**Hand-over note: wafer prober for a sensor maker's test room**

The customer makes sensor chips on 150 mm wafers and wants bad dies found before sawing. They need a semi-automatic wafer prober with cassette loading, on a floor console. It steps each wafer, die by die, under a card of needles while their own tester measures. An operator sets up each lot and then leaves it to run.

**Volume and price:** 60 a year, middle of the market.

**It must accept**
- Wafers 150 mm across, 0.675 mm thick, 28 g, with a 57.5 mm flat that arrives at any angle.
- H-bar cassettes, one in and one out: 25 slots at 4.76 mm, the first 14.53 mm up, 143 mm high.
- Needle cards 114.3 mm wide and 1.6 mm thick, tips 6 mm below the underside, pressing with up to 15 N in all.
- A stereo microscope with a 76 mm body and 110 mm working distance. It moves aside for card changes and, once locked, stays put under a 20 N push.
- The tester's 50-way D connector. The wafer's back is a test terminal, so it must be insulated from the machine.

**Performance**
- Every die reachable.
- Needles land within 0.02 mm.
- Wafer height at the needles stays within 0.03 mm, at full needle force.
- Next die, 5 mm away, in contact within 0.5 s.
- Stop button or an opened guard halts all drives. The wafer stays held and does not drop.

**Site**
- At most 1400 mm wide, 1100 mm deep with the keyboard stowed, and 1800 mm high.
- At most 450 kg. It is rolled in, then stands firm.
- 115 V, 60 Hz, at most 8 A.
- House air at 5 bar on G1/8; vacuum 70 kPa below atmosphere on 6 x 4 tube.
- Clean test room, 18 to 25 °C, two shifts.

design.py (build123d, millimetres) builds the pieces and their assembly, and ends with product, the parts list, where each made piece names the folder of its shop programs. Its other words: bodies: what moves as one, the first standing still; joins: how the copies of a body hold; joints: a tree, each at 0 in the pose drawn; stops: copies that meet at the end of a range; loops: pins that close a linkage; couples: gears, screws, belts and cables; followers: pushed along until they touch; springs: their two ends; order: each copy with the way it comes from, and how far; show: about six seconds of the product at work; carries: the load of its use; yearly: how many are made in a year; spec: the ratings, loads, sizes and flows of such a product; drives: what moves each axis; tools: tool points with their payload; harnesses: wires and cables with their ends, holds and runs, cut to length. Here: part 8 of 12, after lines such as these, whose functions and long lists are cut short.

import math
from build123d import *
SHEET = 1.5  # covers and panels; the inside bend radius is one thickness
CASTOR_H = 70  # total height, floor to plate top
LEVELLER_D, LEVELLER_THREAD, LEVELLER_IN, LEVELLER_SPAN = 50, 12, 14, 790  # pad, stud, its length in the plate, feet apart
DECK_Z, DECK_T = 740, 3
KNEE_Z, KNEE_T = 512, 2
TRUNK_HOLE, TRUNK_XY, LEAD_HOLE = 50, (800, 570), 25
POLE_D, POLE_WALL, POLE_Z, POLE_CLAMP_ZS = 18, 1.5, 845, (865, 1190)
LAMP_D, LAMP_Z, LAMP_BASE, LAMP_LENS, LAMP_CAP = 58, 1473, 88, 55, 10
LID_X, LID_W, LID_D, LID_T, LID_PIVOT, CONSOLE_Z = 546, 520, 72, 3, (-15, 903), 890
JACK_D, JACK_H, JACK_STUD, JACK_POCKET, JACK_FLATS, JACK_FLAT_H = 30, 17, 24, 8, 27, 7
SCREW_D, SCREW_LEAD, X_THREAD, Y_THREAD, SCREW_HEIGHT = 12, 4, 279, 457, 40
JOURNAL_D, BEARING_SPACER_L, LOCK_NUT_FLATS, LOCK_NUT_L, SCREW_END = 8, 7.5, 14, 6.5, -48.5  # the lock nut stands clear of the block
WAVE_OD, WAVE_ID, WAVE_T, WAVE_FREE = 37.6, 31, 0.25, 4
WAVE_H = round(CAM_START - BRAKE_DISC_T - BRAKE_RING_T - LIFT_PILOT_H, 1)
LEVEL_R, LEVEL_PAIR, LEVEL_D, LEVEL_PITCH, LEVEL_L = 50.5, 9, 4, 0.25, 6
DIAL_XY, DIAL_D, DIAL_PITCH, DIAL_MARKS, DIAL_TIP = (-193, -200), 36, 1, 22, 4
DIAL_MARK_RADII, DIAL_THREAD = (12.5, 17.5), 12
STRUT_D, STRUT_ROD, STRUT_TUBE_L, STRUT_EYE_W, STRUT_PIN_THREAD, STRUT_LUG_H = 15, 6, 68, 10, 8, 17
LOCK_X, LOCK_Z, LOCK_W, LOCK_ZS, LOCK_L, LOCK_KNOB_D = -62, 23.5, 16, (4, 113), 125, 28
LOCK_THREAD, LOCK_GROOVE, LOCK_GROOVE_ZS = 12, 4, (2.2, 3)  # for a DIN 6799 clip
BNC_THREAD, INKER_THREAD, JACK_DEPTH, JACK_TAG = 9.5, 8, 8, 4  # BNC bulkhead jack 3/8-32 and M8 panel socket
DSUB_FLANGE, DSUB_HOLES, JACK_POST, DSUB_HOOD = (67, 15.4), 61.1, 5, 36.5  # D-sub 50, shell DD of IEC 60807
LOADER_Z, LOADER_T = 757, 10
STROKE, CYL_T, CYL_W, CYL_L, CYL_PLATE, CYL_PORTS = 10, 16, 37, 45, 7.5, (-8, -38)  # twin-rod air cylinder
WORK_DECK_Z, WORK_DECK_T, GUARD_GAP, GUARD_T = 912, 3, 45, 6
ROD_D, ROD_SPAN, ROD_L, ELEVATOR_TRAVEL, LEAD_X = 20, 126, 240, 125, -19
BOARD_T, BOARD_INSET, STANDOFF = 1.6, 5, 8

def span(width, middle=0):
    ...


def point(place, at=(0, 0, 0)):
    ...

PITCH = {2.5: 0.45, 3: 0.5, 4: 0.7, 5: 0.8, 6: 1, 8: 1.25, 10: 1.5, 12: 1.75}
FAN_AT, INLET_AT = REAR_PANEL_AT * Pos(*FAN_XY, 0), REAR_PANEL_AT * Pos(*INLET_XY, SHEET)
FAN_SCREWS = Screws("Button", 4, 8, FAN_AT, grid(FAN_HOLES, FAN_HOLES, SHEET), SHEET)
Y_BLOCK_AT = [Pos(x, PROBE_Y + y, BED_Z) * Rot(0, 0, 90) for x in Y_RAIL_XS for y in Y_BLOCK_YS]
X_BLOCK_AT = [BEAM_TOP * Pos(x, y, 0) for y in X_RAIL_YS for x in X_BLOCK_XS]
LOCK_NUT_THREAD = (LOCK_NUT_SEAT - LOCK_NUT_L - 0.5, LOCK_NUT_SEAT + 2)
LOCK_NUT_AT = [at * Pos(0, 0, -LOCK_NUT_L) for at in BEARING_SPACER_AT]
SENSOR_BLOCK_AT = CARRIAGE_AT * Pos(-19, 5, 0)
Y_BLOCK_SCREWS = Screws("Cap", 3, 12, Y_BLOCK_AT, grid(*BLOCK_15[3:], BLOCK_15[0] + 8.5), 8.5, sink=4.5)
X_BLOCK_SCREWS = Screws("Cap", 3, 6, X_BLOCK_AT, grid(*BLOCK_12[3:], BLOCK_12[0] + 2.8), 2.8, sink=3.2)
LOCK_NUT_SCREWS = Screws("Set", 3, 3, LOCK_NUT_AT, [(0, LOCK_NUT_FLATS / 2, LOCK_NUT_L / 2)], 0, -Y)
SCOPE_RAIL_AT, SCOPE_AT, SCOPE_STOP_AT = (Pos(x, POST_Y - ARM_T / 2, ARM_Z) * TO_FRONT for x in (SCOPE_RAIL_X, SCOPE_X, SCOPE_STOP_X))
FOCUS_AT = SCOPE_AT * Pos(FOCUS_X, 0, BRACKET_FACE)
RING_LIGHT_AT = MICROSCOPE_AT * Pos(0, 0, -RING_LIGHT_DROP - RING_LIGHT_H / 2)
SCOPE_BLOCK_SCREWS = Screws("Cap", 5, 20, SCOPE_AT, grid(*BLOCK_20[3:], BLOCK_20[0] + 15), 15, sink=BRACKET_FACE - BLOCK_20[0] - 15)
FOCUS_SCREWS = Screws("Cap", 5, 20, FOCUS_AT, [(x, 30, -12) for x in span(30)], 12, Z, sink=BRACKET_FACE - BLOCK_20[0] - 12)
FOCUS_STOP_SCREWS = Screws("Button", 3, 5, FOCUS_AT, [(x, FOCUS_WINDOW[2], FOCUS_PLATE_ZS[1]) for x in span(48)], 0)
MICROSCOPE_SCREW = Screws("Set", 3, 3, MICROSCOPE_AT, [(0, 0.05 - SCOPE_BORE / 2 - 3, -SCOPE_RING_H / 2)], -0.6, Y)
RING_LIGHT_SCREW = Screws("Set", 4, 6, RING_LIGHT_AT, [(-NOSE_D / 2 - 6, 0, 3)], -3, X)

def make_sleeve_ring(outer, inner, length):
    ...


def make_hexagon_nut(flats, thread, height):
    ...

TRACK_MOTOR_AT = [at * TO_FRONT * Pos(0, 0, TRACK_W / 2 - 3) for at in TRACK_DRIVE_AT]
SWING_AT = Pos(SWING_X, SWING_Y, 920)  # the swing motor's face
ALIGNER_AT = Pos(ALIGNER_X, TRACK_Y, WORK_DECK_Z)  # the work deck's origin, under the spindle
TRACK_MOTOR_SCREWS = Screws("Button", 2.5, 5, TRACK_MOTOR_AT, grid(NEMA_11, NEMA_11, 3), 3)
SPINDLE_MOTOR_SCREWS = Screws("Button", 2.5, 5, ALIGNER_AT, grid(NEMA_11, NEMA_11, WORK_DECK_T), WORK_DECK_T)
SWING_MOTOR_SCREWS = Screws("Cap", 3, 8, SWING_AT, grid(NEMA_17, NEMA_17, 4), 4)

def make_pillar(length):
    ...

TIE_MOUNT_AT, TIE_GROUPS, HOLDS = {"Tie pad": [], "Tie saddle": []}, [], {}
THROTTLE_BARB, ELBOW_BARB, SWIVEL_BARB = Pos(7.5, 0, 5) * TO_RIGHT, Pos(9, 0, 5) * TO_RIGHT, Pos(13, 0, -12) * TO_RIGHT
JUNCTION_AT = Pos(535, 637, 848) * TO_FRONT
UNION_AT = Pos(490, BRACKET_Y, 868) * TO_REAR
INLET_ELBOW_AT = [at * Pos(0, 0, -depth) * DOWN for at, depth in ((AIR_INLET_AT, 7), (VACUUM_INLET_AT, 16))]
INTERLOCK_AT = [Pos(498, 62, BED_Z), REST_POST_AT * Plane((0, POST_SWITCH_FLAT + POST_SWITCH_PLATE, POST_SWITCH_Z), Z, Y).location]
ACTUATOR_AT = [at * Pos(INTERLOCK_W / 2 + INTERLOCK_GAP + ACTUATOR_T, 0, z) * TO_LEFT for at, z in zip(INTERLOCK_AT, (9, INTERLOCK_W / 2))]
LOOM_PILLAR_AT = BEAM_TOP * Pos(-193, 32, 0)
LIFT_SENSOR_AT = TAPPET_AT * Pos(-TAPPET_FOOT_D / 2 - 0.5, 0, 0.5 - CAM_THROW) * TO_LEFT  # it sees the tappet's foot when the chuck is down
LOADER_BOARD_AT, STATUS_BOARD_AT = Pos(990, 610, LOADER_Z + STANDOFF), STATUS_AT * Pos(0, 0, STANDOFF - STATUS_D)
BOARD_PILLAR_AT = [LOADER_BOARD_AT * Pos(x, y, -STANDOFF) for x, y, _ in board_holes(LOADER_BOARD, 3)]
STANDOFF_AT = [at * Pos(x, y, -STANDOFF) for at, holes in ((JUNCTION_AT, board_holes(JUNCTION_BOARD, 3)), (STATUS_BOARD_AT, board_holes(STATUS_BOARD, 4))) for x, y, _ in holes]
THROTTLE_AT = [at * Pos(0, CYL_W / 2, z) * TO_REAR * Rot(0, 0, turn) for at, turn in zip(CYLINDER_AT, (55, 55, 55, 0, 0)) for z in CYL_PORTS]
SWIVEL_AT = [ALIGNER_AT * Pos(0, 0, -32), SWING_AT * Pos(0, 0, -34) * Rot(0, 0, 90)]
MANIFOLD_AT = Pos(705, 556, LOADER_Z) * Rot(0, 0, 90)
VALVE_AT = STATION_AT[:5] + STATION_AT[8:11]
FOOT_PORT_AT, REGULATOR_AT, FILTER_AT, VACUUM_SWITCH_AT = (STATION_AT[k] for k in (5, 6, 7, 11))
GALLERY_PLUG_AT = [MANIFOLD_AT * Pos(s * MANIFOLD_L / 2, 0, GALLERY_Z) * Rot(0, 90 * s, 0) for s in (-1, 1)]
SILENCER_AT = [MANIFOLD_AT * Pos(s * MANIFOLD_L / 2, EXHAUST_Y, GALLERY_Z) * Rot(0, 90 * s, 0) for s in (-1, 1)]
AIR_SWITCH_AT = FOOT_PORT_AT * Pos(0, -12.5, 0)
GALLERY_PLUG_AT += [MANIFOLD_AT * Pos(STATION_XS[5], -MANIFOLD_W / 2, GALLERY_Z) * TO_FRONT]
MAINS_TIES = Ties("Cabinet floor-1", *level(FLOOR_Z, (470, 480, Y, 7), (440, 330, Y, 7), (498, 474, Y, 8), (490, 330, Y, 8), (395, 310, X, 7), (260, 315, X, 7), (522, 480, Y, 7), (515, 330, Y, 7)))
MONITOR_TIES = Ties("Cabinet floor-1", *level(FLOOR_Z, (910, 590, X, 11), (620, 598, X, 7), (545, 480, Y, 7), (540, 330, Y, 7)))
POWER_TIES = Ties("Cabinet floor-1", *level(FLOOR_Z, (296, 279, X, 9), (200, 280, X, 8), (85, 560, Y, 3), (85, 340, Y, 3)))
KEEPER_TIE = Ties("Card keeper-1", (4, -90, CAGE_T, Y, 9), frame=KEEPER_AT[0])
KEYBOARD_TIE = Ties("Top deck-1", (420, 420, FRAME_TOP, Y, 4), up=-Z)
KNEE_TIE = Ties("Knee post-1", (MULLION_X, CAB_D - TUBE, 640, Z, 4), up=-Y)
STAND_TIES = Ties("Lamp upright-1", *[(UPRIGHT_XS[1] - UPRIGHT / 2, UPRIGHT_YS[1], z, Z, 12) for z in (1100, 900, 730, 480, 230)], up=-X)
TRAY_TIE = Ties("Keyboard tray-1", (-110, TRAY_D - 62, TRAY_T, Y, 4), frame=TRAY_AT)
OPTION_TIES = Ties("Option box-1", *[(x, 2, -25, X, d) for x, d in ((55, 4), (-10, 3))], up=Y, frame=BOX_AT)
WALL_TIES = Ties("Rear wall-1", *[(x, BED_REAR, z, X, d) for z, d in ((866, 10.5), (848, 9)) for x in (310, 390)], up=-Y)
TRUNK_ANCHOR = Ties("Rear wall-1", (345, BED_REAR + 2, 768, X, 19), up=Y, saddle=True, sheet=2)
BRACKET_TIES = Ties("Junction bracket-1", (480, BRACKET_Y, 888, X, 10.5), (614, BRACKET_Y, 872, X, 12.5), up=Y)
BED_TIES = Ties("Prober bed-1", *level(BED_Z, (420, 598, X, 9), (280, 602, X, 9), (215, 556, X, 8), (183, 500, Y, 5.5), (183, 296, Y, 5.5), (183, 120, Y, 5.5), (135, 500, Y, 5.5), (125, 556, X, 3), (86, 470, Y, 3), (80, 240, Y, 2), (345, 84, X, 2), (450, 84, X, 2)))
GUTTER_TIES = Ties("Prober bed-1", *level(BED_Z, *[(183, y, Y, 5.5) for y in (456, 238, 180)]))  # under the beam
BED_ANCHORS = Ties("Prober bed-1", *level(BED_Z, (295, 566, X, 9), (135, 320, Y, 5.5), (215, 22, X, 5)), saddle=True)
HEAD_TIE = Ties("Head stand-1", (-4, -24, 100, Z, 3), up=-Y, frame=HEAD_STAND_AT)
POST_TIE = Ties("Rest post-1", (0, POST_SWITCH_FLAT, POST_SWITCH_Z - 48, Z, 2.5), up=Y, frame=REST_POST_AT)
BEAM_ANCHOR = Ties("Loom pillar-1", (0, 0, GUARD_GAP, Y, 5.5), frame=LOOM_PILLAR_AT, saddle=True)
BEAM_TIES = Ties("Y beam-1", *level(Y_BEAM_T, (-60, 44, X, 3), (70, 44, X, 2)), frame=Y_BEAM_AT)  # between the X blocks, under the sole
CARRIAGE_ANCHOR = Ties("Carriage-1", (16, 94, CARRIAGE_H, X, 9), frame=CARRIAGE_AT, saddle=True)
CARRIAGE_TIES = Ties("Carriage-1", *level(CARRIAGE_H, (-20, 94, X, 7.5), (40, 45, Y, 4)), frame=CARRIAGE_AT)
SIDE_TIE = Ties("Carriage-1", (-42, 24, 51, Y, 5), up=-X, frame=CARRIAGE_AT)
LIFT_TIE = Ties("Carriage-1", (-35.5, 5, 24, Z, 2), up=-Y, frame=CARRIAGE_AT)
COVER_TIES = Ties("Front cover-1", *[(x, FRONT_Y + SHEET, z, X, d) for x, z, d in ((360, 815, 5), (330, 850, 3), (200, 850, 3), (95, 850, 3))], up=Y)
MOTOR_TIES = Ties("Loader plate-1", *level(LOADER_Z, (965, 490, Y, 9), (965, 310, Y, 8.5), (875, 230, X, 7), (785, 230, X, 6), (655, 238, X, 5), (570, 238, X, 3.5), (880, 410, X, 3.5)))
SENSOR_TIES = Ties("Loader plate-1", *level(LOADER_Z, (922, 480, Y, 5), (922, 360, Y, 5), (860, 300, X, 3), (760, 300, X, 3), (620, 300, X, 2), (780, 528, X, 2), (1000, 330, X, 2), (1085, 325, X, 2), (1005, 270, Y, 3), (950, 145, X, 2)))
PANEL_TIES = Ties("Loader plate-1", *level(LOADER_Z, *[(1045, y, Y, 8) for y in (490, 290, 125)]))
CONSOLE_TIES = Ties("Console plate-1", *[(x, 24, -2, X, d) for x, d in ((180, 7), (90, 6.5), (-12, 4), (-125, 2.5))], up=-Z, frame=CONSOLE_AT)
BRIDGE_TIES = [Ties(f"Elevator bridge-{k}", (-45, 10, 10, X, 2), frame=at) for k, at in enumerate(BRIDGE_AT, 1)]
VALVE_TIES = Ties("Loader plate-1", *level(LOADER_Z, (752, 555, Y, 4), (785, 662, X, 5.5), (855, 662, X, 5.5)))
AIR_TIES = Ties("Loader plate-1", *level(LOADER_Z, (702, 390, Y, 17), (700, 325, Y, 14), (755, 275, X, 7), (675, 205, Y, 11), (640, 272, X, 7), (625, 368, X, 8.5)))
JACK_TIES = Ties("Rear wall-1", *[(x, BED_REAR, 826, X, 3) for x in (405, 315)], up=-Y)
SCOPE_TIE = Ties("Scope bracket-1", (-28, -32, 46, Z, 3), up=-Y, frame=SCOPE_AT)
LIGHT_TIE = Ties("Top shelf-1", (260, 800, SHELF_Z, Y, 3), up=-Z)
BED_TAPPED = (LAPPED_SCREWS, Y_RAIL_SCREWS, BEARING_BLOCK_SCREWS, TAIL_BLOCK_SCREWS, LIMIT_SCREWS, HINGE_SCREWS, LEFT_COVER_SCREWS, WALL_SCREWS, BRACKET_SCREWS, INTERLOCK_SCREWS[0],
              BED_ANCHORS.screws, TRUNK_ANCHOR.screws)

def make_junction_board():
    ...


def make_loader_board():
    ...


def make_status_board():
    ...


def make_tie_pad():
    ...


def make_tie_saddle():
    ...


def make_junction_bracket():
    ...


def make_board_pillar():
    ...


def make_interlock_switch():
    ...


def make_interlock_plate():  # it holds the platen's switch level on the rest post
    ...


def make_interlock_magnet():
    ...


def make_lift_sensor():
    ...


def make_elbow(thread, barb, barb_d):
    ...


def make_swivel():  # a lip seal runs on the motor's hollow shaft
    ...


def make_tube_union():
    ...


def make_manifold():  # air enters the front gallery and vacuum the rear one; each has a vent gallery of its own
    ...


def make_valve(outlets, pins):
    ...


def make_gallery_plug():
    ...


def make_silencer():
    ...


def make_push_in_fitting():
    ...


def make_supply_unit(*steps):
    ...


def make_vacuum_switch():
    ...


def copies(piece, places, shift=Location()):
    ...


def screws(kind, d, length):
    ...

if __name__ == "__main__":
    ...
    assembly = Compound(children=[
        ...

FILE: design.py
        *copies(make_tie_pad(), TIE_MOUNT_AT["Tie pad"]),  # Tie pad
        *copies(make_tie_saddle(), TIE_MOUNT_AT["Tie saddle"]),  # Tie saddle
        JUNCTION_AT * make_junction_bracket(),  # Junction bracket-1
        JUNCTION_AT * make_junction_board(),  # Junction board-1
        LOADER_BOARD_AT * make_loader_board(),  # Loader board-1
        STATUS_BOARD_AT * make_status_board(),  # Status board-1
        *copies(make_sleeve_ring(4.2, 3, STANDOFF), STANDOFF_AT),  # Clinch standoff
        *copies(make_board_pillar(), BOARD_PILLAR_AT),  # Board pillar
        LOOM_PILLAR_AT * make_pillar(GUARD_GAP),  # Loom pillar-1
        *copies(make_interlock_switch(), INTERLOCK_AT),  # Interlock switch
        INTERLOCK_AT[1] * make_interlock_plate(),  # Interlock plate-1
        *copies(make_interlock_magnet(), ACTUATOR_AT),  # Interlock magnet
        LIFT_SENSOR_AT * make_lift_sensor(),  # Lift sensor-1
        LIFT_SENSOR_AT * Pos(0, 0, 16.5) * make_hexagon_nut(7, 5, 2.5),  # Sensor nut-1
        *copies(make_elbow(5, ELBOW_BARB, 4.6), INLET_ELBOW_AT),  # Inlet elbow
        *copies(make_elbow(3, THROTTLE_BARB, 3), THROTTLE_AT),  # Throttle elbow
        UNION_AT * make_tube_union(),  # Tube union-1
        SWIVEL_AT[0] * make_swivel(),  # Spindle swivel-1
        SWIVEL_AT[1] * make_swivel(),  # Swing swivel-1
        MANIFOLD_AT * make_manifold(),  # Manifold-1
        *copies(make_valve(2, 3), VALVE_AT[:5]),  # Air valve
        *copies(make_valve(1, 4), VALVE_AT[5:]),  # Vacuum valve
        *copies(make_gallery_plug(), GALLERY_PLUG_AT),  # Gallery plug
        *copies(make_silencer(), SILENCER_AT),  # Silencer
        AIR_SWITCH_AT * make_vacuum_switch(),  # Air switch-1
        FOOT_PORT_AT * make_push_in_fitting(),  # Push-in fitting-1
        REGULATOR_AT * make_supply_unit((17, 66), (12, 80)),  # Regulator-1
        FILTER_AT * make_supply_unit((17, 44)),  # Vacuum filter-1
        VACUUM_SWITCH_AT * make_vacuum_switch(),  # Vacuum switch-1

        *screws("Button", 2.5, 5),  # Button screw M2.5x5
        *screws("Button", 2.5, 8),  # Button screw M2.5x8
        *screws("Button", 3, 5),  # Button screw M3x5
        *screws("Button", 3, 8),  # Button screw M3x8
        *screws("Button", 3, 12),  # Button screw M3x12
        *screws("Button", 4, 5),  # Button screw M4x5
        *screws("Button", 4, 8),  # Button screw M4x8
        *screws("Button", 4, 10),  # Button screw M4x10
        *screws("Button", 4, 25),  # Button screw M4x25
        *screws("Button", 5, 8),  # Button screw M5x8
        *screws("Button", 5, 10),  # Button screw M5x10
        *screws("Button", 5, 25),  # Button screw M5x25
        *screws("Button", 6, 10),  # Button screw M6x10
        *screws("Button", 6, 16),  # Button screw M6x16
        *screws("Cap", 3, 6),  # Cap screw M3x6
        *screws("Cap", 3, 8),  # Cap screw M3x8
        *screws("Cap", 3, 10),  # Cap screw M3x10
        *screws("Cap", 3, 12),  # Cap screw M3x12
        *screws("Cap", 3, 16),  # Cap screw M3x16
        *screws("Cap", 3, 20),  # Cap screw M3x20
        *screws("Cap", 3, 40),  # Cap screw M3x40
        *screws("Cap", 4, 6),  # Cap screw M4x6
        *screws("Cap", 4, 8),  # Cap screw M4x8
        *screws("Cap", 4, 10),  # Cap screw M4x10
        *screws("Cap", 4, 14),  # Cap screw M4x14
        *screws("Cap", 4, 16),  # Cap screw M4x16
        *screws("Cap", 4, 20),  # Cap screw M4x20
        *screws("Cap", 4, 25),  # Cap screw M4x25
        *screws("Cap", 4, 40),  # Cap screw M4x40
        *screws("Cap", 4, 45),  # Cap screw M4x45
        *screws("Cap", 4, 55),  # Cap screw M4x55
        *screws("Cap", 5, 12),  # Cap screw M5x12
        *screws("Cap", 5, 20),  # Cap screw M5x20
        *screws("Cap", 5, 25),  # Cap screw M5x25
        *screws("Cap", 6, 12),  # Cap screw M6x12
        *screws("Cap", 6, 16),  # Cap screw M6x16
        *screws("Cap", 6, 20),  # Cap screw M6x20
        *screws("Cap", 6, 25),  # Cap screw M6x25
        *screws("Cap", 6, 30),  # Cap screw M6x30
        *screws("Cap", 8, 12),  # Cap screw M8x12
        *screws("Cap", 8, 35),  # Cap screw M8x35
        *screws("Cap", 10, 20),  # Cap screw M10x20
        *screws("Cap", 10, 90),  # Cap screw M10x90
        *screws("Set", 3, 3),  # Set screw M3x3
        *screws("Set", 3, 4),  # Set screw M3x4
        *screws("Set", 4, 6),  # Set screw M4x6
        *screws("Set", 6, 8),  # Set screw M6x8
        *screws("Sunk", 3, 8),  # Sunk screw M3x8
        *screws("Sunk", 4, 10),  # Sunk screw M4x10
        *screws("Sunk", 4, 16),  # Sunk screw M4x16
        *screws("Sunk", 5, 20),  # Sunk screw M5x20
    ])


# ================================================================ Product

BROWN, CREAM, BLACK, ANODISED = "#5b463c paint", "#ded8c9 paint", "black paint", "black anodised"
S235, DC01, ALUMINIUM, STAINLESS, ACETAL = "mild steel S235", "steel DC01", "aluminium 6061-T6", "stainless steel 303", "acetal (POM)"


def made(material, finish, *names, **more):
    return {name: {"folder": name.lower().replace(" ", "_"), "material": material, "finish": finish, **more} for name in names}


def bought(what, material, finish, grams, *threads, **more):
    return {"bought": what, "material": material, "finish": finish, "grams": grams, "threads": [t for group in threads for t in group], **more}


def thread(male, d, start, end, pitch=None):
    return [{"male": male, "d": d, "pitch": pitch or PITCH[d], "from": [round(v, 3) for v in start], "to": [round(v, 3) for v in end]}]


def axial(male, d, z0, z1, pitch=None, points=((0, 0, 0),)):
    return [t for x, y, _ in points for t in thread(male, d, (x, y, z0), (x, y, z1), pitch)]


def tapped(place, group, depth):
    return [t for at in group.seen_from(place)[: group.each] for t in thread(False, group.d, point(at, (0, 0, -group.grip)), point(at, (0, 0, -group.grip - depth)))]


CASTOR = "low machine swivel castor, top plate 60 x 60, 50 x 25 cast nylon, 150 kg"
ROCKER = "lit rocker switch, two poles, 250 V 16 A, cut-out 22 x 30"
TOWER = "light tower 58 mm, one red segment, 24 V 5 W"
MONITOR = "17 inch CRT monitor, 115 V 75 W"
SLIDE = "partial-extension ball slide 27 x 350, opens 245, 12 kg"
Y_GUIDE = "profile rail and carriage miniature 15, standard, 390 long, two carriages, 4.61 kN"
X_GUIDE = "profile rail and carriage miniature 12, standard, 270 long, two carriages, black chrome, 2.84 kN"
SCOPE_GUIDE = "profile rail and carriage 20, standard, 516 long, 17.8 kN"
X_SCREW, Y_SCREW = (f"ball screw and nut 12 x 4, preloaded, with wipers and grease nipple, thread {length} long, 8.8 kN" for length in (X_THREAD, Y_THREAD))
FIXED_BEARING = "angular contact bearing 708, 8 x 22 x 7, 30 deg, sealed, matched in pairs for a light preload"
STAGE_MOTOR = "NEMA stepper motor 23, 56 x 56, D shaft 6.35, 1.2 N m, 2.8 A"
LIFT_MOTOR = "NEMA stepper motor 23, round 56 x 48, D shaft 6.35, 0.55 N m, 1 A"
ROLLER = "ball bearing 6704-2RS, 20 x 27 x 4"
STRUT = "gas spring 15/6 with eyes, stroke 20, 106 long, 300 N, damped"
THETA_MOTOR = "geared stepper motor 25 mm, 1:30, D shaft 5, 0.1 N m, 24 V 0.2 A"
TRACK_STEPPER = "NEMA stepper motor 11, 28 x 32, double shaft 5, 0.06 N m, 0.67 A"
SPINDLE_MOTOR = "NEMA stepper motor 11, 28 x 32, hollow shaft 5 with rotary vacuum joint, 0.06 N m, 0.67 A"
SWING_MOTOR = "NEMA stepper motor 17, 42 x 34, hollow shaft 5 with rotary vacuum joint, 0.26 N m, 1.3 A"
ELEVATOR_MOTOR = "lead screw stepper motor 17 x 34 with through holes, Tr8 x 2, 210 long, with nut, 0.26 N m, 1.3 A"
CYLINDER = "twin-rod guided air cylinder, bore 6, stroke 10, 22 N at 4 bar"
FOCUS = "microscope focus mount, rack and pinion with friction brake, travel 55, ring 76"
MICROSCOPE = "zoom stereo microscope 0.67 to 4 x, body 76, eyepieces 10 x, working distance 110"
HINGE = "weld-on torque hinge 45, steel, friction 1.5 N m, stops at 90 degrees"
PUSH_BUTTON = "square push button, snap-in 16 x 16, 24 V 3 A"
START_BUTTON = "square push button, two make contacts, snap-in 16 x 16, 24 V 3 A"
STOP_BUTTON = "square push button, positive break contact, snap-in 16 x 16, 24 V 3 A"
TOGGLE = "miniature toggle switch, M6 bush, 24 V 3 A"
KNOB = "fluted pointer knob 20, for D shaft 3.2"

PIECES = {
    **made(S235, BROWN, "Base plate", "Cabinet floor", "Front post", "Rear post", "Sill", "Long rail", "Side rail", "Cross rail", "Mullion", "Knee post", "Knee shelf", "Top deck", "Mains duct", "Switch plate",
           "Panel tab", "Upright foot", "Upright", "Lamp upright", "Tie plate", "Shelf beam", "Shelf arm", "Tray hanger", "Lacing rod", "Post washer"),

    **made(DC01, CREAM, "Left panel", "Right panel", "Side panel", "Rear panel", "Keyboard tray", "Front cover", "Cheek", "Left cover", "Loader shell", "Loader side", "Loader back", "Hood", "Bay liner", "Status case", "Status back"),
    **made(DC01, BLACK, "Rear wall", "Cable channel", "Option box", "Console plate", "Status face", "Junction bracket"),
    **made("aluminium 5052-H32", "aluminium", "Card cage", "Card keeper"),
    **made("FR4", "#1f6b45 plastic", "Control board", "Driver board", "Junction board", "Loader board", "Status board"),
    **made("phenolic laminate", "#24211f plastic", "Top shelf", "Brake ring"),
    **made("stainless steel 304", "polished stainless steel", "Lamp pole"),
    **made("stainless steel 304", "stainless steel", "Ring clip", "Paddle foil", "Bearing cover", "Card ring", "Theta flag", "Elevator flag", "Interlock plate", "Tie shim"),
    **made("aluminium A356", BLACK, "Prober bed"),
    **made("steel C45", "dark grey steel", "Lapped plate"),
    **made(ALUMINIUM, ANODISED, "Nut bracket", "Bearing block", "Tail block", "Carriage sole", "Head stand", "Optical head", "Head lid", "Mirror block", "Loader plate", "Lift stand", "Track post", "Track leg",
           "Short track bar", "Long track bar", "Work deck", "Swing bracket", "Paddle hub", "Scanner barrel", "Scanner cap", "Lamp house", "Elevator bridge", "Elevator yoke", "Cassette platform"),
    **made(ALUMINIUM, CREAM, "Platen column", "Column cap", "Platen lug", "Post bracket", "Scope post", "Scope arm", "Console lid", "Lid lug"),
    **made(ALUMINIUM, CREAM, "Platen", inside="aluminium", threads=axial(False, 12, 0, 8, DIAL_PITCH, [(*DIAL_XY, 0)])),
    **made(ALUMINIUM, CREAM, "Scope bracket"),
    **made(ALUMINIUM, CREAM, "Lock bar", threads=axial(False, 6, LOCK_ZS[0], LOCK_ZS[0] + LOCK_THREAD)),
    **made(ALUMINIUM, "aluminium", "Lid block", "Hood pillar", "Cover pillar", "Scope stop", "Paddle", "Aligner plate"),
    **made(ALUMINIUM, ANODISED, "Carriage", "Cassette guide", "Aligner spindle", "Card rail"),
    **made(ALUMINIUM, "aluminium", "Sensor block", threads=thread(False, 5, *[point(SENSOR_BLOCK_AT.inverse() * LIFT_SENSOR_AT, (0, 0, z)) for z in (9.5, 16.5)], 0.5)),
    **made(ALUMINIUM, "aluminium", "Manifold"),
    **made(ALUMINIUM, "gold", "Chuck"),
    **made("aluminium 5052-H32", CREAM, "Rotation plate", "Start plate"),
    **made("aluminium 5052-H32", ANODISED, "Name plate"),
    **made(STAINLESS, "stainless steel", "Lift cam", "Tappet"),
    **made("stainless steel 304", "stainless steel", "Chuck spring", "Stand packer"),
    **made(STAINLESS, "stainless steel", "Bed jack", threads=axial(True, 8, JACK_H + 3, JACK_H + JACK_STUD)),
    **made(S235, CREAM, "Strut arm"),
    **made(ALUMINIUM, CREAM, "Strut lug"),
    **made(S235, BROWN, "Catch tab"),
    **made(DC01, BLACK, "Panel catch"),
    **made("stainless steel 440C", "ground steel", "Stem sleeve", "Chuck stem"),
    **made("steel C45", "blackened steel", "Rest post", "Y beam"),
    **made("hardened shaft steel", "blackened steel", "Guide rod"),
    **made(STAINLESS, "stainless steel", "Air foot", "Idler pin", "Bearing spacer", "Chuck carrier"),
    **made("ceramic Al2O3", "white ceramic", "Chuck insulator"),
    **made("bronze CuSn12", "bronze", "Theta hub"),
    **made("brass C360", "brass", "Height dial", threads=axial(True, DIAL_THREAD, DIAL_TIP + 0.5, DIAL_TIP + 9, DIAL_PITCH)),
    **made("brass C360", "brass", "Lock knob", threads=axial(False, 6, LOCK_L - 10, LOCK_L)),
    **made("stainless steel 303", "stainless steel", "Lock screw", threads=axial(True, 6, LOCK_ZS[0], 20) + axial(True, 6, LOCK_L - 20, LOCK_L)),
    **made("PEEK", "#c8b48c plastic", "Lift pin"),
    **made(ACETAL, "white plastic", "Track pulley"),
    **made(ACETAL, "black plastic", "Centring finger", "Scope bumper", "Stop sleeve"),
    **made("acrylic", "clear", "Clear guard"),
    **made("acrylic", "#6e6c68 plastic", "Lid window"),
    **made("acrylic", "#4a1c1c plastic", "Status filter"),
    "Castor plate": bought(CASTOR, "zinc steel", "zinc steel", 125),
    "Castor fork": bought(CASTOR, "zinc steel", "zinc steel", 150),
    "Castor wheel": bought(CASTOR, "PA6", "black plastic", 45),
    "Levelling foot": bought("levelling foot M12, swivel pad 50 with damping insert, 2.5 kN", "zinc steel", "blackened steel", 190, axial(True, LEVELLER_THREAD, 26 - CASTOR_H, LEVELLER_IN)),
    "Levelling nut": {"bought": "ISO4032 M12", "finish": "blackened steel"},
    "Mains switch": bought(ROCKER, "PA6", "black plastic", 14),
    "Mains rocker": bought(ROCKER, "PC", "white plastic", 2),
    "Panel magnet": {"bought": "MAGNET 20x3"},
    "Fan": bought("fan 120 x 25, 24 V 3 W", "PBT-GF30", "black plastic", 150, tapped(FAN_AT, FAN_SCREWS, 25)),
    "Mains inlet": bought("IEC C14 inlet with slow fuse 8 A and filter, snap-in 28 x 48", "PA6", "black plastic", 45),
    "Cable gland": {"bought": "GLAND M16", "finish": "black plastic"},
    "Gland nut": bought("gland lock nut M16 x 1.5", "PA6", "black plastic", 1, axial(False, 16, 0, 3, 1.5)),
    "Duct nut": bought("plain steel lock nut M16 x 1.5", S235, BROWN, 4, axial(False, 16, 0, 3, 1.5)),
    "Earth washer": bought("serrated lock washer DIN 6798 A 5.3", "spring steel", "zinc steel", 0.3),
    "Cord clamp": bought("cord clamp for cable 7, two screws M4", "PA6", "black plastic", 3),
    "Earth stud": {"bought": "STUD M5x12"},
    "Earth nut": {"bought": "ISO4032 M5"},
    "Motor nut": {"bought": "ISO4032 M4"},
    "Clinch nut": {"bought": "CLINCH M5"},
    "Computer": bought("rack computer 3U, 450 deep, 115 V 150 W", "steel", "#c9c5b8 paint", 12000),
    "Motor supply": bought("enclosed power supply 115 V to 24 V, 320 W", "aluminium", "aluminium", 1000),
    "Logic supply": bought("enclosed power supply 115 V to 24 V, 100 W", "aluminium", "aluminium", 800),
    "Cable loop": bought("cable tie 3.6 on an adhesive mount", "PA6", "white plastic", 1),
    "Pole clamp": bought("saddle clip for 18 mm tube", "zinc steel", "zinc steel", 14),
    "Lamp base": bought(TOWER, "aluminium", "chrome", 130, thread(False, 6, (0, POLE_D / 2, 10), (0, LAMP_D / 2, 10))),
    "Lamp lens": bought(TOWER, "PC", "#a50f15 plastic", 40),
    "Lamp cap": bought(TOWER, "ABS", "chrome", 15),
    "Monitor case": bought(MONITOR, "ABS", "#dcdacb plastic", 14000),
    "Monitor screen": bought(MONITOR, "glass", "#2a272b plastic", 1000),
    "Tray slide": bought(SLIDE, "zinc steel", "blackened steel", 104),
    "Tray runner": bought(SLIDE, "zinc steel", "blackened steel", 78),
    "Keyboard": bought("computer keyboard with palm rest, 5 V", "ABS", "black plastic", 900),
    "Washer M5": {"bought": "ISO7089 M5"},
    "Washer M8": {"bought": "ISO7089 M8"},
    "Large washer M6": bought("heavy washer DIN 6340 M6, 17 x 3, hardened", "steel", "blackened steel", 4.6),
    "Y rail": bought(Y_GUIDE, "bearing steel", "ground steel", 410),
    "Y block": bought(Y_GUIDE, "bearing steel", "ground steel", 59, tapped(Y_BLOCK_AT, Y_BLOCK_SCREWS, 4)),
    "X rail": bought(X_GUIDE, "bearing steel", "blackened steel", 175),
    "X block": bought(X_GUIDE, "bearing steel", "blackened steel", 34, tapped(X_BLOCK_AT, X_BLOCK_SCREWS, 3.7)),
    "X ball screw": bought(X_SCREW, "bearing steel", "bright steel", 255, axial(True, SCREW_D, 0, X_THREAD, SCREW_LEAD), axial(True, JOURNAL_D, *LOCK_NUT_THREAD, 1)),
    "Y ball screw": bought(Y_SCREW, "bearing steel", "bright steel", 410, axial(True, SCREW_D, 0, Y_THREAD, SCREW_LEAD), axial(True, JOURNAL_D, *LOCK_NUT_THREAD, 1)),
    "X ball nut": bought(X_SCREW, "bearing steel", "grey steel", 137, axial(False, SCREW_D, -10, 30, SCREW_LEAD)),
    "Y ball nut": bought(Y_SCREW, "bearing steel", "grey steel", 137, axial(False, SCREW_D, -10, 30, SCREW_LEAD)),
    "Bearing outer ring": {"bought": "BEARING 608"},
    "Bearing inner ring": {"bought": "BEARING 608"},
    "Fixed bearing outer ring": bought(FIXED_BEARING, "bearing steel", "ground steel", 8),
    "Fixed bearing inner ring": bought(FIXED_BEARING, "bearing steel", "ground steel", 4),
    "Bearing lock nut": bought("bearing lock nut M8 x 1, 14 across flats, 6.5 long, tapped M3 for a set screw", "steel", "blackened steel", 6, axial(False, JOURNAL_D, 0, LOCK_NUT_L, 1), tapped(LOCK_NUT_AT, LOCK_NUT_SCREWS, 3)),
    "Stage motor": bought(STAGE_MOTOR, "laminated steel", BLACK, 680),
    "Stage motor shaft": bought(STAGE_MOTOR, STAINLESS, "ground steel", 18),
    "Stage pulley": bought("timing pulley HTD 3M, 20 teeth, 9 mm belt, bore 6.35", "aluminium", "aluminium", 12, thread(False, 3, (3.175, 0, 3.5), (7.5, 0, 3.5))),
    "Stage belt": bought("timing belt round-tooth 3 mm, 9 wide, endless, 255 long, 85 teeth", "rubber", "black rubber", 5, flexible=True),
    "Reflex sensor": bought("optical reflex sensor 5 V, range 35 mm", "PC", "dark grey plastic", 3),
    "Limit sensor": bought("convergent optical reflex sensor 5 V, range 2 to 5 mm", "PC", "dark grey plastic", 3),
    "Slot sensor": bought("slotted optical switch 5 V, slot 5, repeats within 0.03 mm", "PC", "dark grey plastic", 3),
    "Hose barb": bought("barb fitting M5 for tube 4 x 2.5", "brass", "brass", 2, axial(True, 5, -3, 0)),
    "Air jet": bought("press-in orifice insert 8 x 6, bore 1, flat face", "brass", "brass", 2.5),
    "Dial clip": {"bought": "DIN6799 7"},
    "Lock clip": {"bought": "DIN6799 4"},
    "Duct cap": bought("ribbed tube insert 50 x 50", "LDPE", "black plastic", 12),
    "Pole bush": bought("cable bush for tube 18 x 1.5", "rubber", "black rubber", 2),
    **{name: bought(f"self-adhesive buffer 10 x {length}", "rubber PU", "black rubber", 0.1 * length) for name, length in (("Short buffer", 2.5), ("Long buffer", 12))},
    "Lift motor": bought(LIFT_MOTOR, "laminated steel", "#8d9296 paint", 520),
    "Lift motor shaft": bought(LIFT_MOTOR, STAINLESS, "ground steel", 15),
    "Brake wave washer": bought(f"wave spring washer {WAVE_OD} x {WAVE_ID} x {WAVE_T}, free height {WAVE_FREE}, 15 N at {WAVE_H}", "spring steel", "bright steel", 0.7, flexible=True),
    "Roller inner ring": bought(ROLLER, "bearing steel", "ground steel", 3),
    "Roller outer ring": bought(ROLLER, "bearing steel", "ground steel", 3),
    "Ball cage": bought("ball cage of a rotary stroke bearing 12 x 16 x 45, balls 2, greased", "bearing steel", "brass", 18),
    "Chuck key": bought("zirconia dowel pin 5 x 28, ground", "zirconia", "white plastic", 3.3),
    "Datum pin": {"bought": "ISO2338 3x8"},
    "Wafer": bought("silicon wafer 150 x 0.675", "silicon", "#5c6470 paint", 28, prop=True),
    "Levelling screw": bought("fine adjustment set screw M4 x 0.25 x 6, flat point", "stainless steel", "stainless steel", 0.5, axial(True, LEVEL_D, 0, LEVEL_L, LEVEL_PITCH)),
    "Shoulder washer": bought("insulating shoulder washer M3, 7 x 1, neck 4.2", "PEEK", "#c8b48c plastic", 0.1),
    "Theta motor": bought(THETA_MOTOR, "steel", "zinc steel", 55),
    "Theta motor shaft": bought(THETA_MOTOR, STAINLESS, "ground steel", 7),
    "Theta pulley": bought("timing pulley GT2, 20 teeth, 6 mm belt, bore 5", "aluminium", "aluminium", 6, thread(False, 3, (2.5, 0, 3.5), (7.5, 0, 3.5))),
    "Theta idler": bought("idler pulley GT2, 20 teeth, 6 mm belt, bushed bore 5", "aluminium", "aluminium", 6),
    "Idler spacer": bought("spacer sleeve 10 x 5.1 x 11", STAINLESS, "stainless steel", 5),
    "Theta belt": bought("timing belt round-tooth 2 mm, 6 wide, endless, 292 long, 146 teeth", "rubber", "black rubber", 2, flexible=True),
    "Theta stop pin": {"bought": "ISO2338 4x30"},
    "Thumb screw": bought("knurled thumb screw M4 x 10, head 13", "brass", "nickel", 12, axial(True, 4, -10, 0)),
    "Locating pin": {"bought": "ISO2338 4x20"},
    "Platen pivot": {"bought": "ISO2338 8x60"},
    "Post dowel": {"bought": "ISO2338 6x20"},
    "Track axle": {"bought": "ISO2338 5x50"},
    "Lid pivot": {"bought": "ISO2338 4x30"},
    "Scope rail": bought(SCOPE_GUIDE, "bearing steel", "ground steel", 1140),
    "Scope block": bought(SCOPE_GUIDE, "bearing steel", "ground steel", 300, tapped(SCOPE_AT, SCOPE_BLOCK_SCREWS, 6)),
    "Rail cap": bought("rail hole plug 9.5", ACETAL, "black plastic", 0.2),
    "Focus body": bought(FOCUS, "aluminium", CREAM, 380, tapped(FOCUS_AT, FOCUS_SCREWS, 10)),
    "Focus slide": bought(FOCUS, "aluminium", CREAM, 270, tapped(FOCUS_AT, FOCUS_STOP_SCREWS, 5.5), tapped(FOCUS_AT, MICROSCOPE_SCREW, 3.5)),
    "Focus rack": bought(FOCUS, "aluminium", ANODISED, 75),
    "Microscope": bought(MICROSCOPE, "aluminium", CREAM, 1150),
    "Eyepiece": bought(MICROSCOPE, "aluminium", ANODISED, 70),
    "Zoom knob": bought(MICROSCOPE, "ABS", "black plastic", 15),
    "Ring light": bought("LED ring light 88 x 70, 24 V 3 W, with its lead and M8 plug", "aluminium", ANODISED, 80, tapped(RING_LIGHT_AT, RING_LIGHT_SCREW, 8.9)),
    "Focus knobs": bought(FOCUS, "ABS", "black plastic", 110),
    "Scanner lens": bought("achromatic lens 12 x 4, focal length 30", "glass", "clear", 1.3),
    "Beam splitter": bought("beam splitter cube 10, 50:50", "glass", "clear", 2.5),
    "Scanner lamp": bought("LED lamp 6 x 16 with resistor, 24 V 0.5 W, solder tags", "brass", "nickel", 1.5),
    "Scanner detector": bought("side-looking phototransistor probe 5 x 19, 30 V, solder tags", "PBT", "black plastic", 0.6),
    "Fold mirror": bought("front-surface mirror 7 x 5 x 1", "glass", "chrome", 0.1),
    "Rhomboid prism": bought("rhomboid prism 10 x 10, offset 14, coated", "glass", "clear", 3.5),
    "Strut tube": bought(STRUT, "steel", BLACK, 45),
    "Strut rod": bought(STRUT, "steel", "blackened steel", 15),
    "Strut pin": bought("shoulder screw 6 x 10, M5", "steel", "blackened steel", 6, axial(True, 5, -STRUT_PIN_THREAD, 0)),
    "Hinge foot": bought(HINGE, "steel", "zinc steel", 20),
    "Hinge leaf": bought(HINGE, S235, CREAM, 15),
    "Push button": bought(PUSH_BUTTON, "PA6", "black plastic", 6),
    "Rotation button cap": bought(PUSH_BUTTON, "PC", "white plastic", 1),
    "Start button": bought(START_BUTTON, "PA6", "black plastic", 7),
    "Stop button": bought(STOP_BUTTON, "PA6", "black plastic", 6),
    "Start button cap": bought(START_BUTTON, "PC", "#22a898 plastic", 1),
    "Stop button cap": bought(STOP_BUTTON, "PC", "#d0181c plastic", 1),
    "Panel lamp": bought("red LED indicator, snap-in 6, 5 V 20 mA", "PC", "#5a1010 plastic", 1),
    "Readout": bought("LED readout, eight digits, snap-in 106 x 24, 5 V 1 W", "ABS", "black plastic", 45),
    "Toggle switch": bought(TOGGLE, "brass", "nickel", 4, axial(True, 6, -2, 5, 0.75)),
    "Toggle lever": bought(TOGGLE, "brass", "white plastic", 1),
    "Rotary switch": bought("miniature rotary switch, M6 bush, D shaft 3.2, 24 V 0.3 A", "brass", "nickel", 9, axial(True, 6, -2, 4, 0.75)),
    "Switch nut": bought("panel nut M6 x 0.75", "brass", "nickel", 0.7, axial(False, 6, 0, 2, 0.75)),
    "Switch knob": bought(KNOB, "bakelite", "black plastic", 6),
    "Knob inlay": bought(KNOB, "aluminium", "aluminium", 0.2),
    "Tester socket": bought("D-sub socket, 50 ways, with flange", "steel", "zinc steel", 25),
    "Tester plug": bought("D-sub plug, 50 ways, with hood", "ABS", "#55585a plastic", 60),
    "Jack post": bought("D-sub jack post M3, 5 high, stud 8", "brass", "nickel", 1, axial(True, 3, -8, 0), axial(False, 3, 0.5, JACK_POST)),
    "Air inlet": bought("bulkhead fitting G1/8 female, M12 x 1", "brass", "nickel", 45, axial(True, 12, -7, 0, 1), axial(False, 9.73, 14, 24, 0.907), axial(False, 5, -7, -1)),
    "Vacuum inlet": bought("bulkhead barb fitting M8 x 1, for tube 6 x 4, M5 inside", "brass", "brass", 9, axial(True, 8, -16, 0, 1), axial(False, 5, -16, -10)),
    "Vacuum inlet nut": bought("panel nut M8 x 1", "brass", "nickel", 1.4, axial(False, 8, 0, 3, 1)),
    **{name: bought("BNC bulkhead jack, insulated, 3/8-32, solder tags", "brass", "nickel", 8, axial(True, BNC_THREAD, -JACK_DEPTH, 0, 0.794)) for name in ("Edge sensor jack", "Chuck jack")},
    **{name: bought("panel nut 3/8-32", "brass", "nickel", 1.4, axial(False, BNC_THREAD, 0, 2.4, 0.794)) for name in ("Edge jack nut", "Chuck jack nut")},
    **{name: bought("M8 panel socket, M8 x 1, solder tags, 30 V 3 A", "brass", "nickel", 7, axial(True, INKER_THREAD, -JACK_DEPTH, 0, 1)) for name in ("Inker jack", "Light jack")},
    **{name: bought("panel nut M8 x 1, 10 across flats", "brass", "nickel", 0.8, axial(False, INKER_THREAD, 0, 2.5, 1)) for name in ("Inker jack nut", "Light jack nut")},
    "Air inlet nut": bought("panel nut M12 x 1", "brass", "nickel", 4, axial(False, 12, 0, 4, 1)),
    "Loader spacer": bought("aluminium spacer 20 x 6.6 x 7", "aluminium", "aluminium", 5),
    "Side spacer": bought("aluminium spacer 8 x 4.3 x 17", "aluminium", "aluminium", 2),
    "Air cylinder": bought(CYLINDER, "aluminium", ANODISED, 65, *[thread(False, 3, (0, CYL_W / 2, z), (0, CYL_W / 2 - 4, z)) for z in CYL_PORTS]),
    "Cylinder ram": bought(CYLINDER, "aluminium", "aluminium", 20, axial(False, 4, 1.5, CYL_PLATE, points=[(0, y, 0) for y in span(12)])),
    "Axle bush": bought("sintered bush, flanged, 5 x 7 x 7", "sintered bronze", "bronze", 1),
    "Short track belt": bought("round belt, urethane 2.5, endless, 305 long", "rubber PU", "black rubber", 2, flexible=True),
    "Long track belt": bought("round belt, urethane 2.5, endless, 440 long", "rubber PU", "black rubber", 3, flexible=True),
    "Track motor": bought(TRACK_STEPPER, "laminated steel", BLACK, 102, tapped(TRACK_MOTOR_AT, TRACK_MOTOR_SCREWS, 2.5)),
    "Track motor shaft": bought(TRACK_STEPPER, STAINLESS, "ground steel", 8),
    "Spindle motor": bought(SPINDLE_MOTOR, "laminated steel", BLACK, 102, tapped(ALIGNER_AT, SPINDLE_MOTOR_SCREWS, 2.5)),
    "Spindle motor shaft": bought(SPINDLE_MOTOR, STAINLESS, "ground steel", 8),
    "Swing motor": bought(SWING_MOTOR, "laminated steel", BLACK, 220, tapped(SWING_AT, SWING_MOTOR_SCREWS, 4.5)),
    "Swing motor shaft": bought(SWING_MOTOR, STAINLESS, "ground steel", 8),
    "Hub seal": {"bought": "ORING 6x1.5"},
    "Elevator motor": bought(ELEVATOR_MOTOR, "laminated steel", BLACK, 220),
    "Lead screw": bought(ELEVATOR_MOTOR, STAINLESS, "blackened steel", 80, axial(True, 8, 2.1, ROD_L - 28, 2)),
    "Lead nut": bought(ELEVATOR_MOTOR, "brass", "brass", 12, axial(False, 8, -10, 3.5, 2)),
    "Ball bush": bought("linear ball bush 20 x 32 x 42, standard, 882 N", "bearing steel", "blackened steel", 90),
    "Lid rest": bought("rubber bumper 10 x 19 with stud M4", "rubber", "black rubber", 2, axial(True, 4, -6, 0)),
    "Pitch counter": bought("thumbwheel switch, five decades, snap-in 48 x 24", "ABS", "black plastic", 30),
    "Status knob": bought("thumb screw M4 x 6, high head 28", "aluminium", CREAM, 15, axial(True, 4, -6, 0)),
    "Card guide": bought("card guide 100 long, snap-in, for 1.6 boards", "PA6", "black plastic", 4),
    "Mounting rail": bought("top hat rail 35 x 7.5, 216 long", "zinc steel", "zinc steel", 72),
    "Rail end stop": bought("snap-on end stop for 35 mm rail", "PA6", "light grey plastic", 8),
    "Contactor": bought("contactor 3-pole 9 A with paralleling link and auxiliary make contact, coil 24 V DC", "PA6-GF30 V0", "light grey plastic", 130),
    "Motor breaker": bought("circuit breaker 3-pole C6 with comb busbar, 60 V DC", "PA6-GF30 V0", "light grey plastic", 200),
    "Mains breaker": bought("circuit breaker 2-pole D8, 230 V", "PA6-GF30 V0", "light grey plastic", 135),
    "Terminal block": bought("rail distribution terminals, 5 poles of 6 clamps, 2.5 mm2 24 A", "PA6-GF30 V0", "light grey plastic", 70),
    **{name: bought(f"rubber grommet for a {hole} mm hole, {hole} x {clear_bore}, {panel} mm panel", "rubber", "black rubber", grams, flexible=True) for name, hole, clear_bore, panel, grams in (
        ("Panel grommet", TRUNK_HOLE, 42, SHEET, 8), ("Knee grommet", TRUNK_HOLE, 42, KNEE_T, 8), ("Deck grommet", TRUNK_HOLE, 42, DECK_T, 9), ("Keyboard grommet", LEAD_HOLE, 19, KNEE_T, 3))},
    "Tie pad": bought("adhesive cable tie mount 12.5 x 12.5", "ABS", "white plastic", 0.4),
    "Tie saddle": bought("screw-down cable tie saddle 22 x 15, for M4", "PA6", "white plastic", 1),
    "Clinch standoff": {"bought": f"STANDOFF M3x{STANDOFF}"},
    "Board pillar": bought("hexagon standoff M3 x 8, male and female", "brass", "nickel", 1.7, axial(True, 3, -6, 0), axial(False, 3, STANDOFF - 6, STANDOFF)),
    "Tower socket": bought("M12 panel socket, four poles, M16 x 1.5, with wires", "brass", "nickel", 14, axial(True, 16, -9, 0, 1.5)),
    "Socket nut": bought("lock nut M16 x 1.5", "brass", "nickel", 3, axial(False, 16, 0, 3, 1.5)),
    "Interlock switch": bought("coded magnetic safety switch 36 x 13, 24 V 0.5 A", "PBT-GF30", "#c0281e plastic", 15),
    "Interlock magnet": bought("coded magnet 36 x 13, adhesive", "PBT-GF30", "#c0281e plastic", 10),
    "Lift sensor": bought("inductive sensor M5 x 0.5, 20 long, range 0.8 mm, 5 V", STAINLESS, "stainless steel", 3, axial(True, 5, 0, 20, 0.5)),
    "Sensor nut": bought("panel nut M5 x 0.5", "brass", "nickel", 0.5, axial(False, 5, 0, 2.5, 0.5)),
    "Inlet elbow": bought("barb elbow M5 for tube 6 x 4, with seal", "brass", "nickel", 4, axial(True, 5, -4, 0)),
    "Throttle elbow": bought("barb elbow M3 with throttle, for tube 4 x 2.5, with seal", "brass", "nickel", 2, axial(True, 3, -3, 0)),
    "Tube union": bought("twin push-in union for tube 4", "PBT-GF30", "black plastic", 8),
    "Spindle swivel": bought(SPINDLE_MOTOR, "aluminium", "aluminium", 6),
    "Swing swivel": bought(SWING_MOTOR, "aluminium", "aluminium", 6),
    "Air valve": bought("solenoid valve 5/2, bistable, two coils at one end, 15 wide, for a manifold, with gasket and push-in outlets 4, 24 V 1 W", "aluminium", "light grey plastic", 55),
    "Vacuum valve": bought("direct solenoid valve 3/2 for vacuum, 15 wide, for a manifold, with gasket, push-in outlet 4 and a vacuum switch on the outlet, 24 V 2 W", "aluminium", "light grey plastic", 45),
    "Gallery plug": bought("screw plug M5 with seal", "brass", "nickel", 1.7, axial(True, 5, -4, 0)),
    "Silencer": bought("sintered silencer M5", "sintered bronze", "bronze", 3, axial(True, 5, -4, 0)),
    "Push-in fitting": bought("push-in fitting M5 for tube 4, straight, with seal", "brass", "nickel", 5, axial(True, 5, -4, 0)),
    "Regulator": bought("miniature pressure regulator with 5 micron filter, M5 stud, swivelling push-in 6, set to 4 bar", "brass", "nickel", 55, axial(True, 5, -4, 0)),
    "Vacuum filter": bought("vacuum filter 10 micron, M5 stud, swivelling push-in 6", "PC", "white plastic", 14, axial(True, 5, -4, 0)),
    "Vacuum switch": bought("vacuum switch, M5 stud, set to 50 kPa, 5 V", "PBT-GF30", "black plastic", 8, axial(True, 5, -4, 0)),
    "Air switch": bought("pressure switch, M5 stud, set to 3.5 bar, 5 V", "PBT-GF30", "black plastic", 8, axial(True, 5, -4, 0)),
    **{name: bought(f"hexagon standoff M4 x {length}, tapped both ends", "aluminium", ANODISED, round(0.145 * length), axial(False, 4, 0, 12), axial(False, 4, length - 12, length))
       for name, length in (("Deck pillar", WORK_DECK_Z - LOADER_Z), ("Guard pillar", GUARD_GAP), ("Loom pillar", GUARD_GAP), ("Console pillar", CONSOLE_Z - 3 - LOADER_Z))},
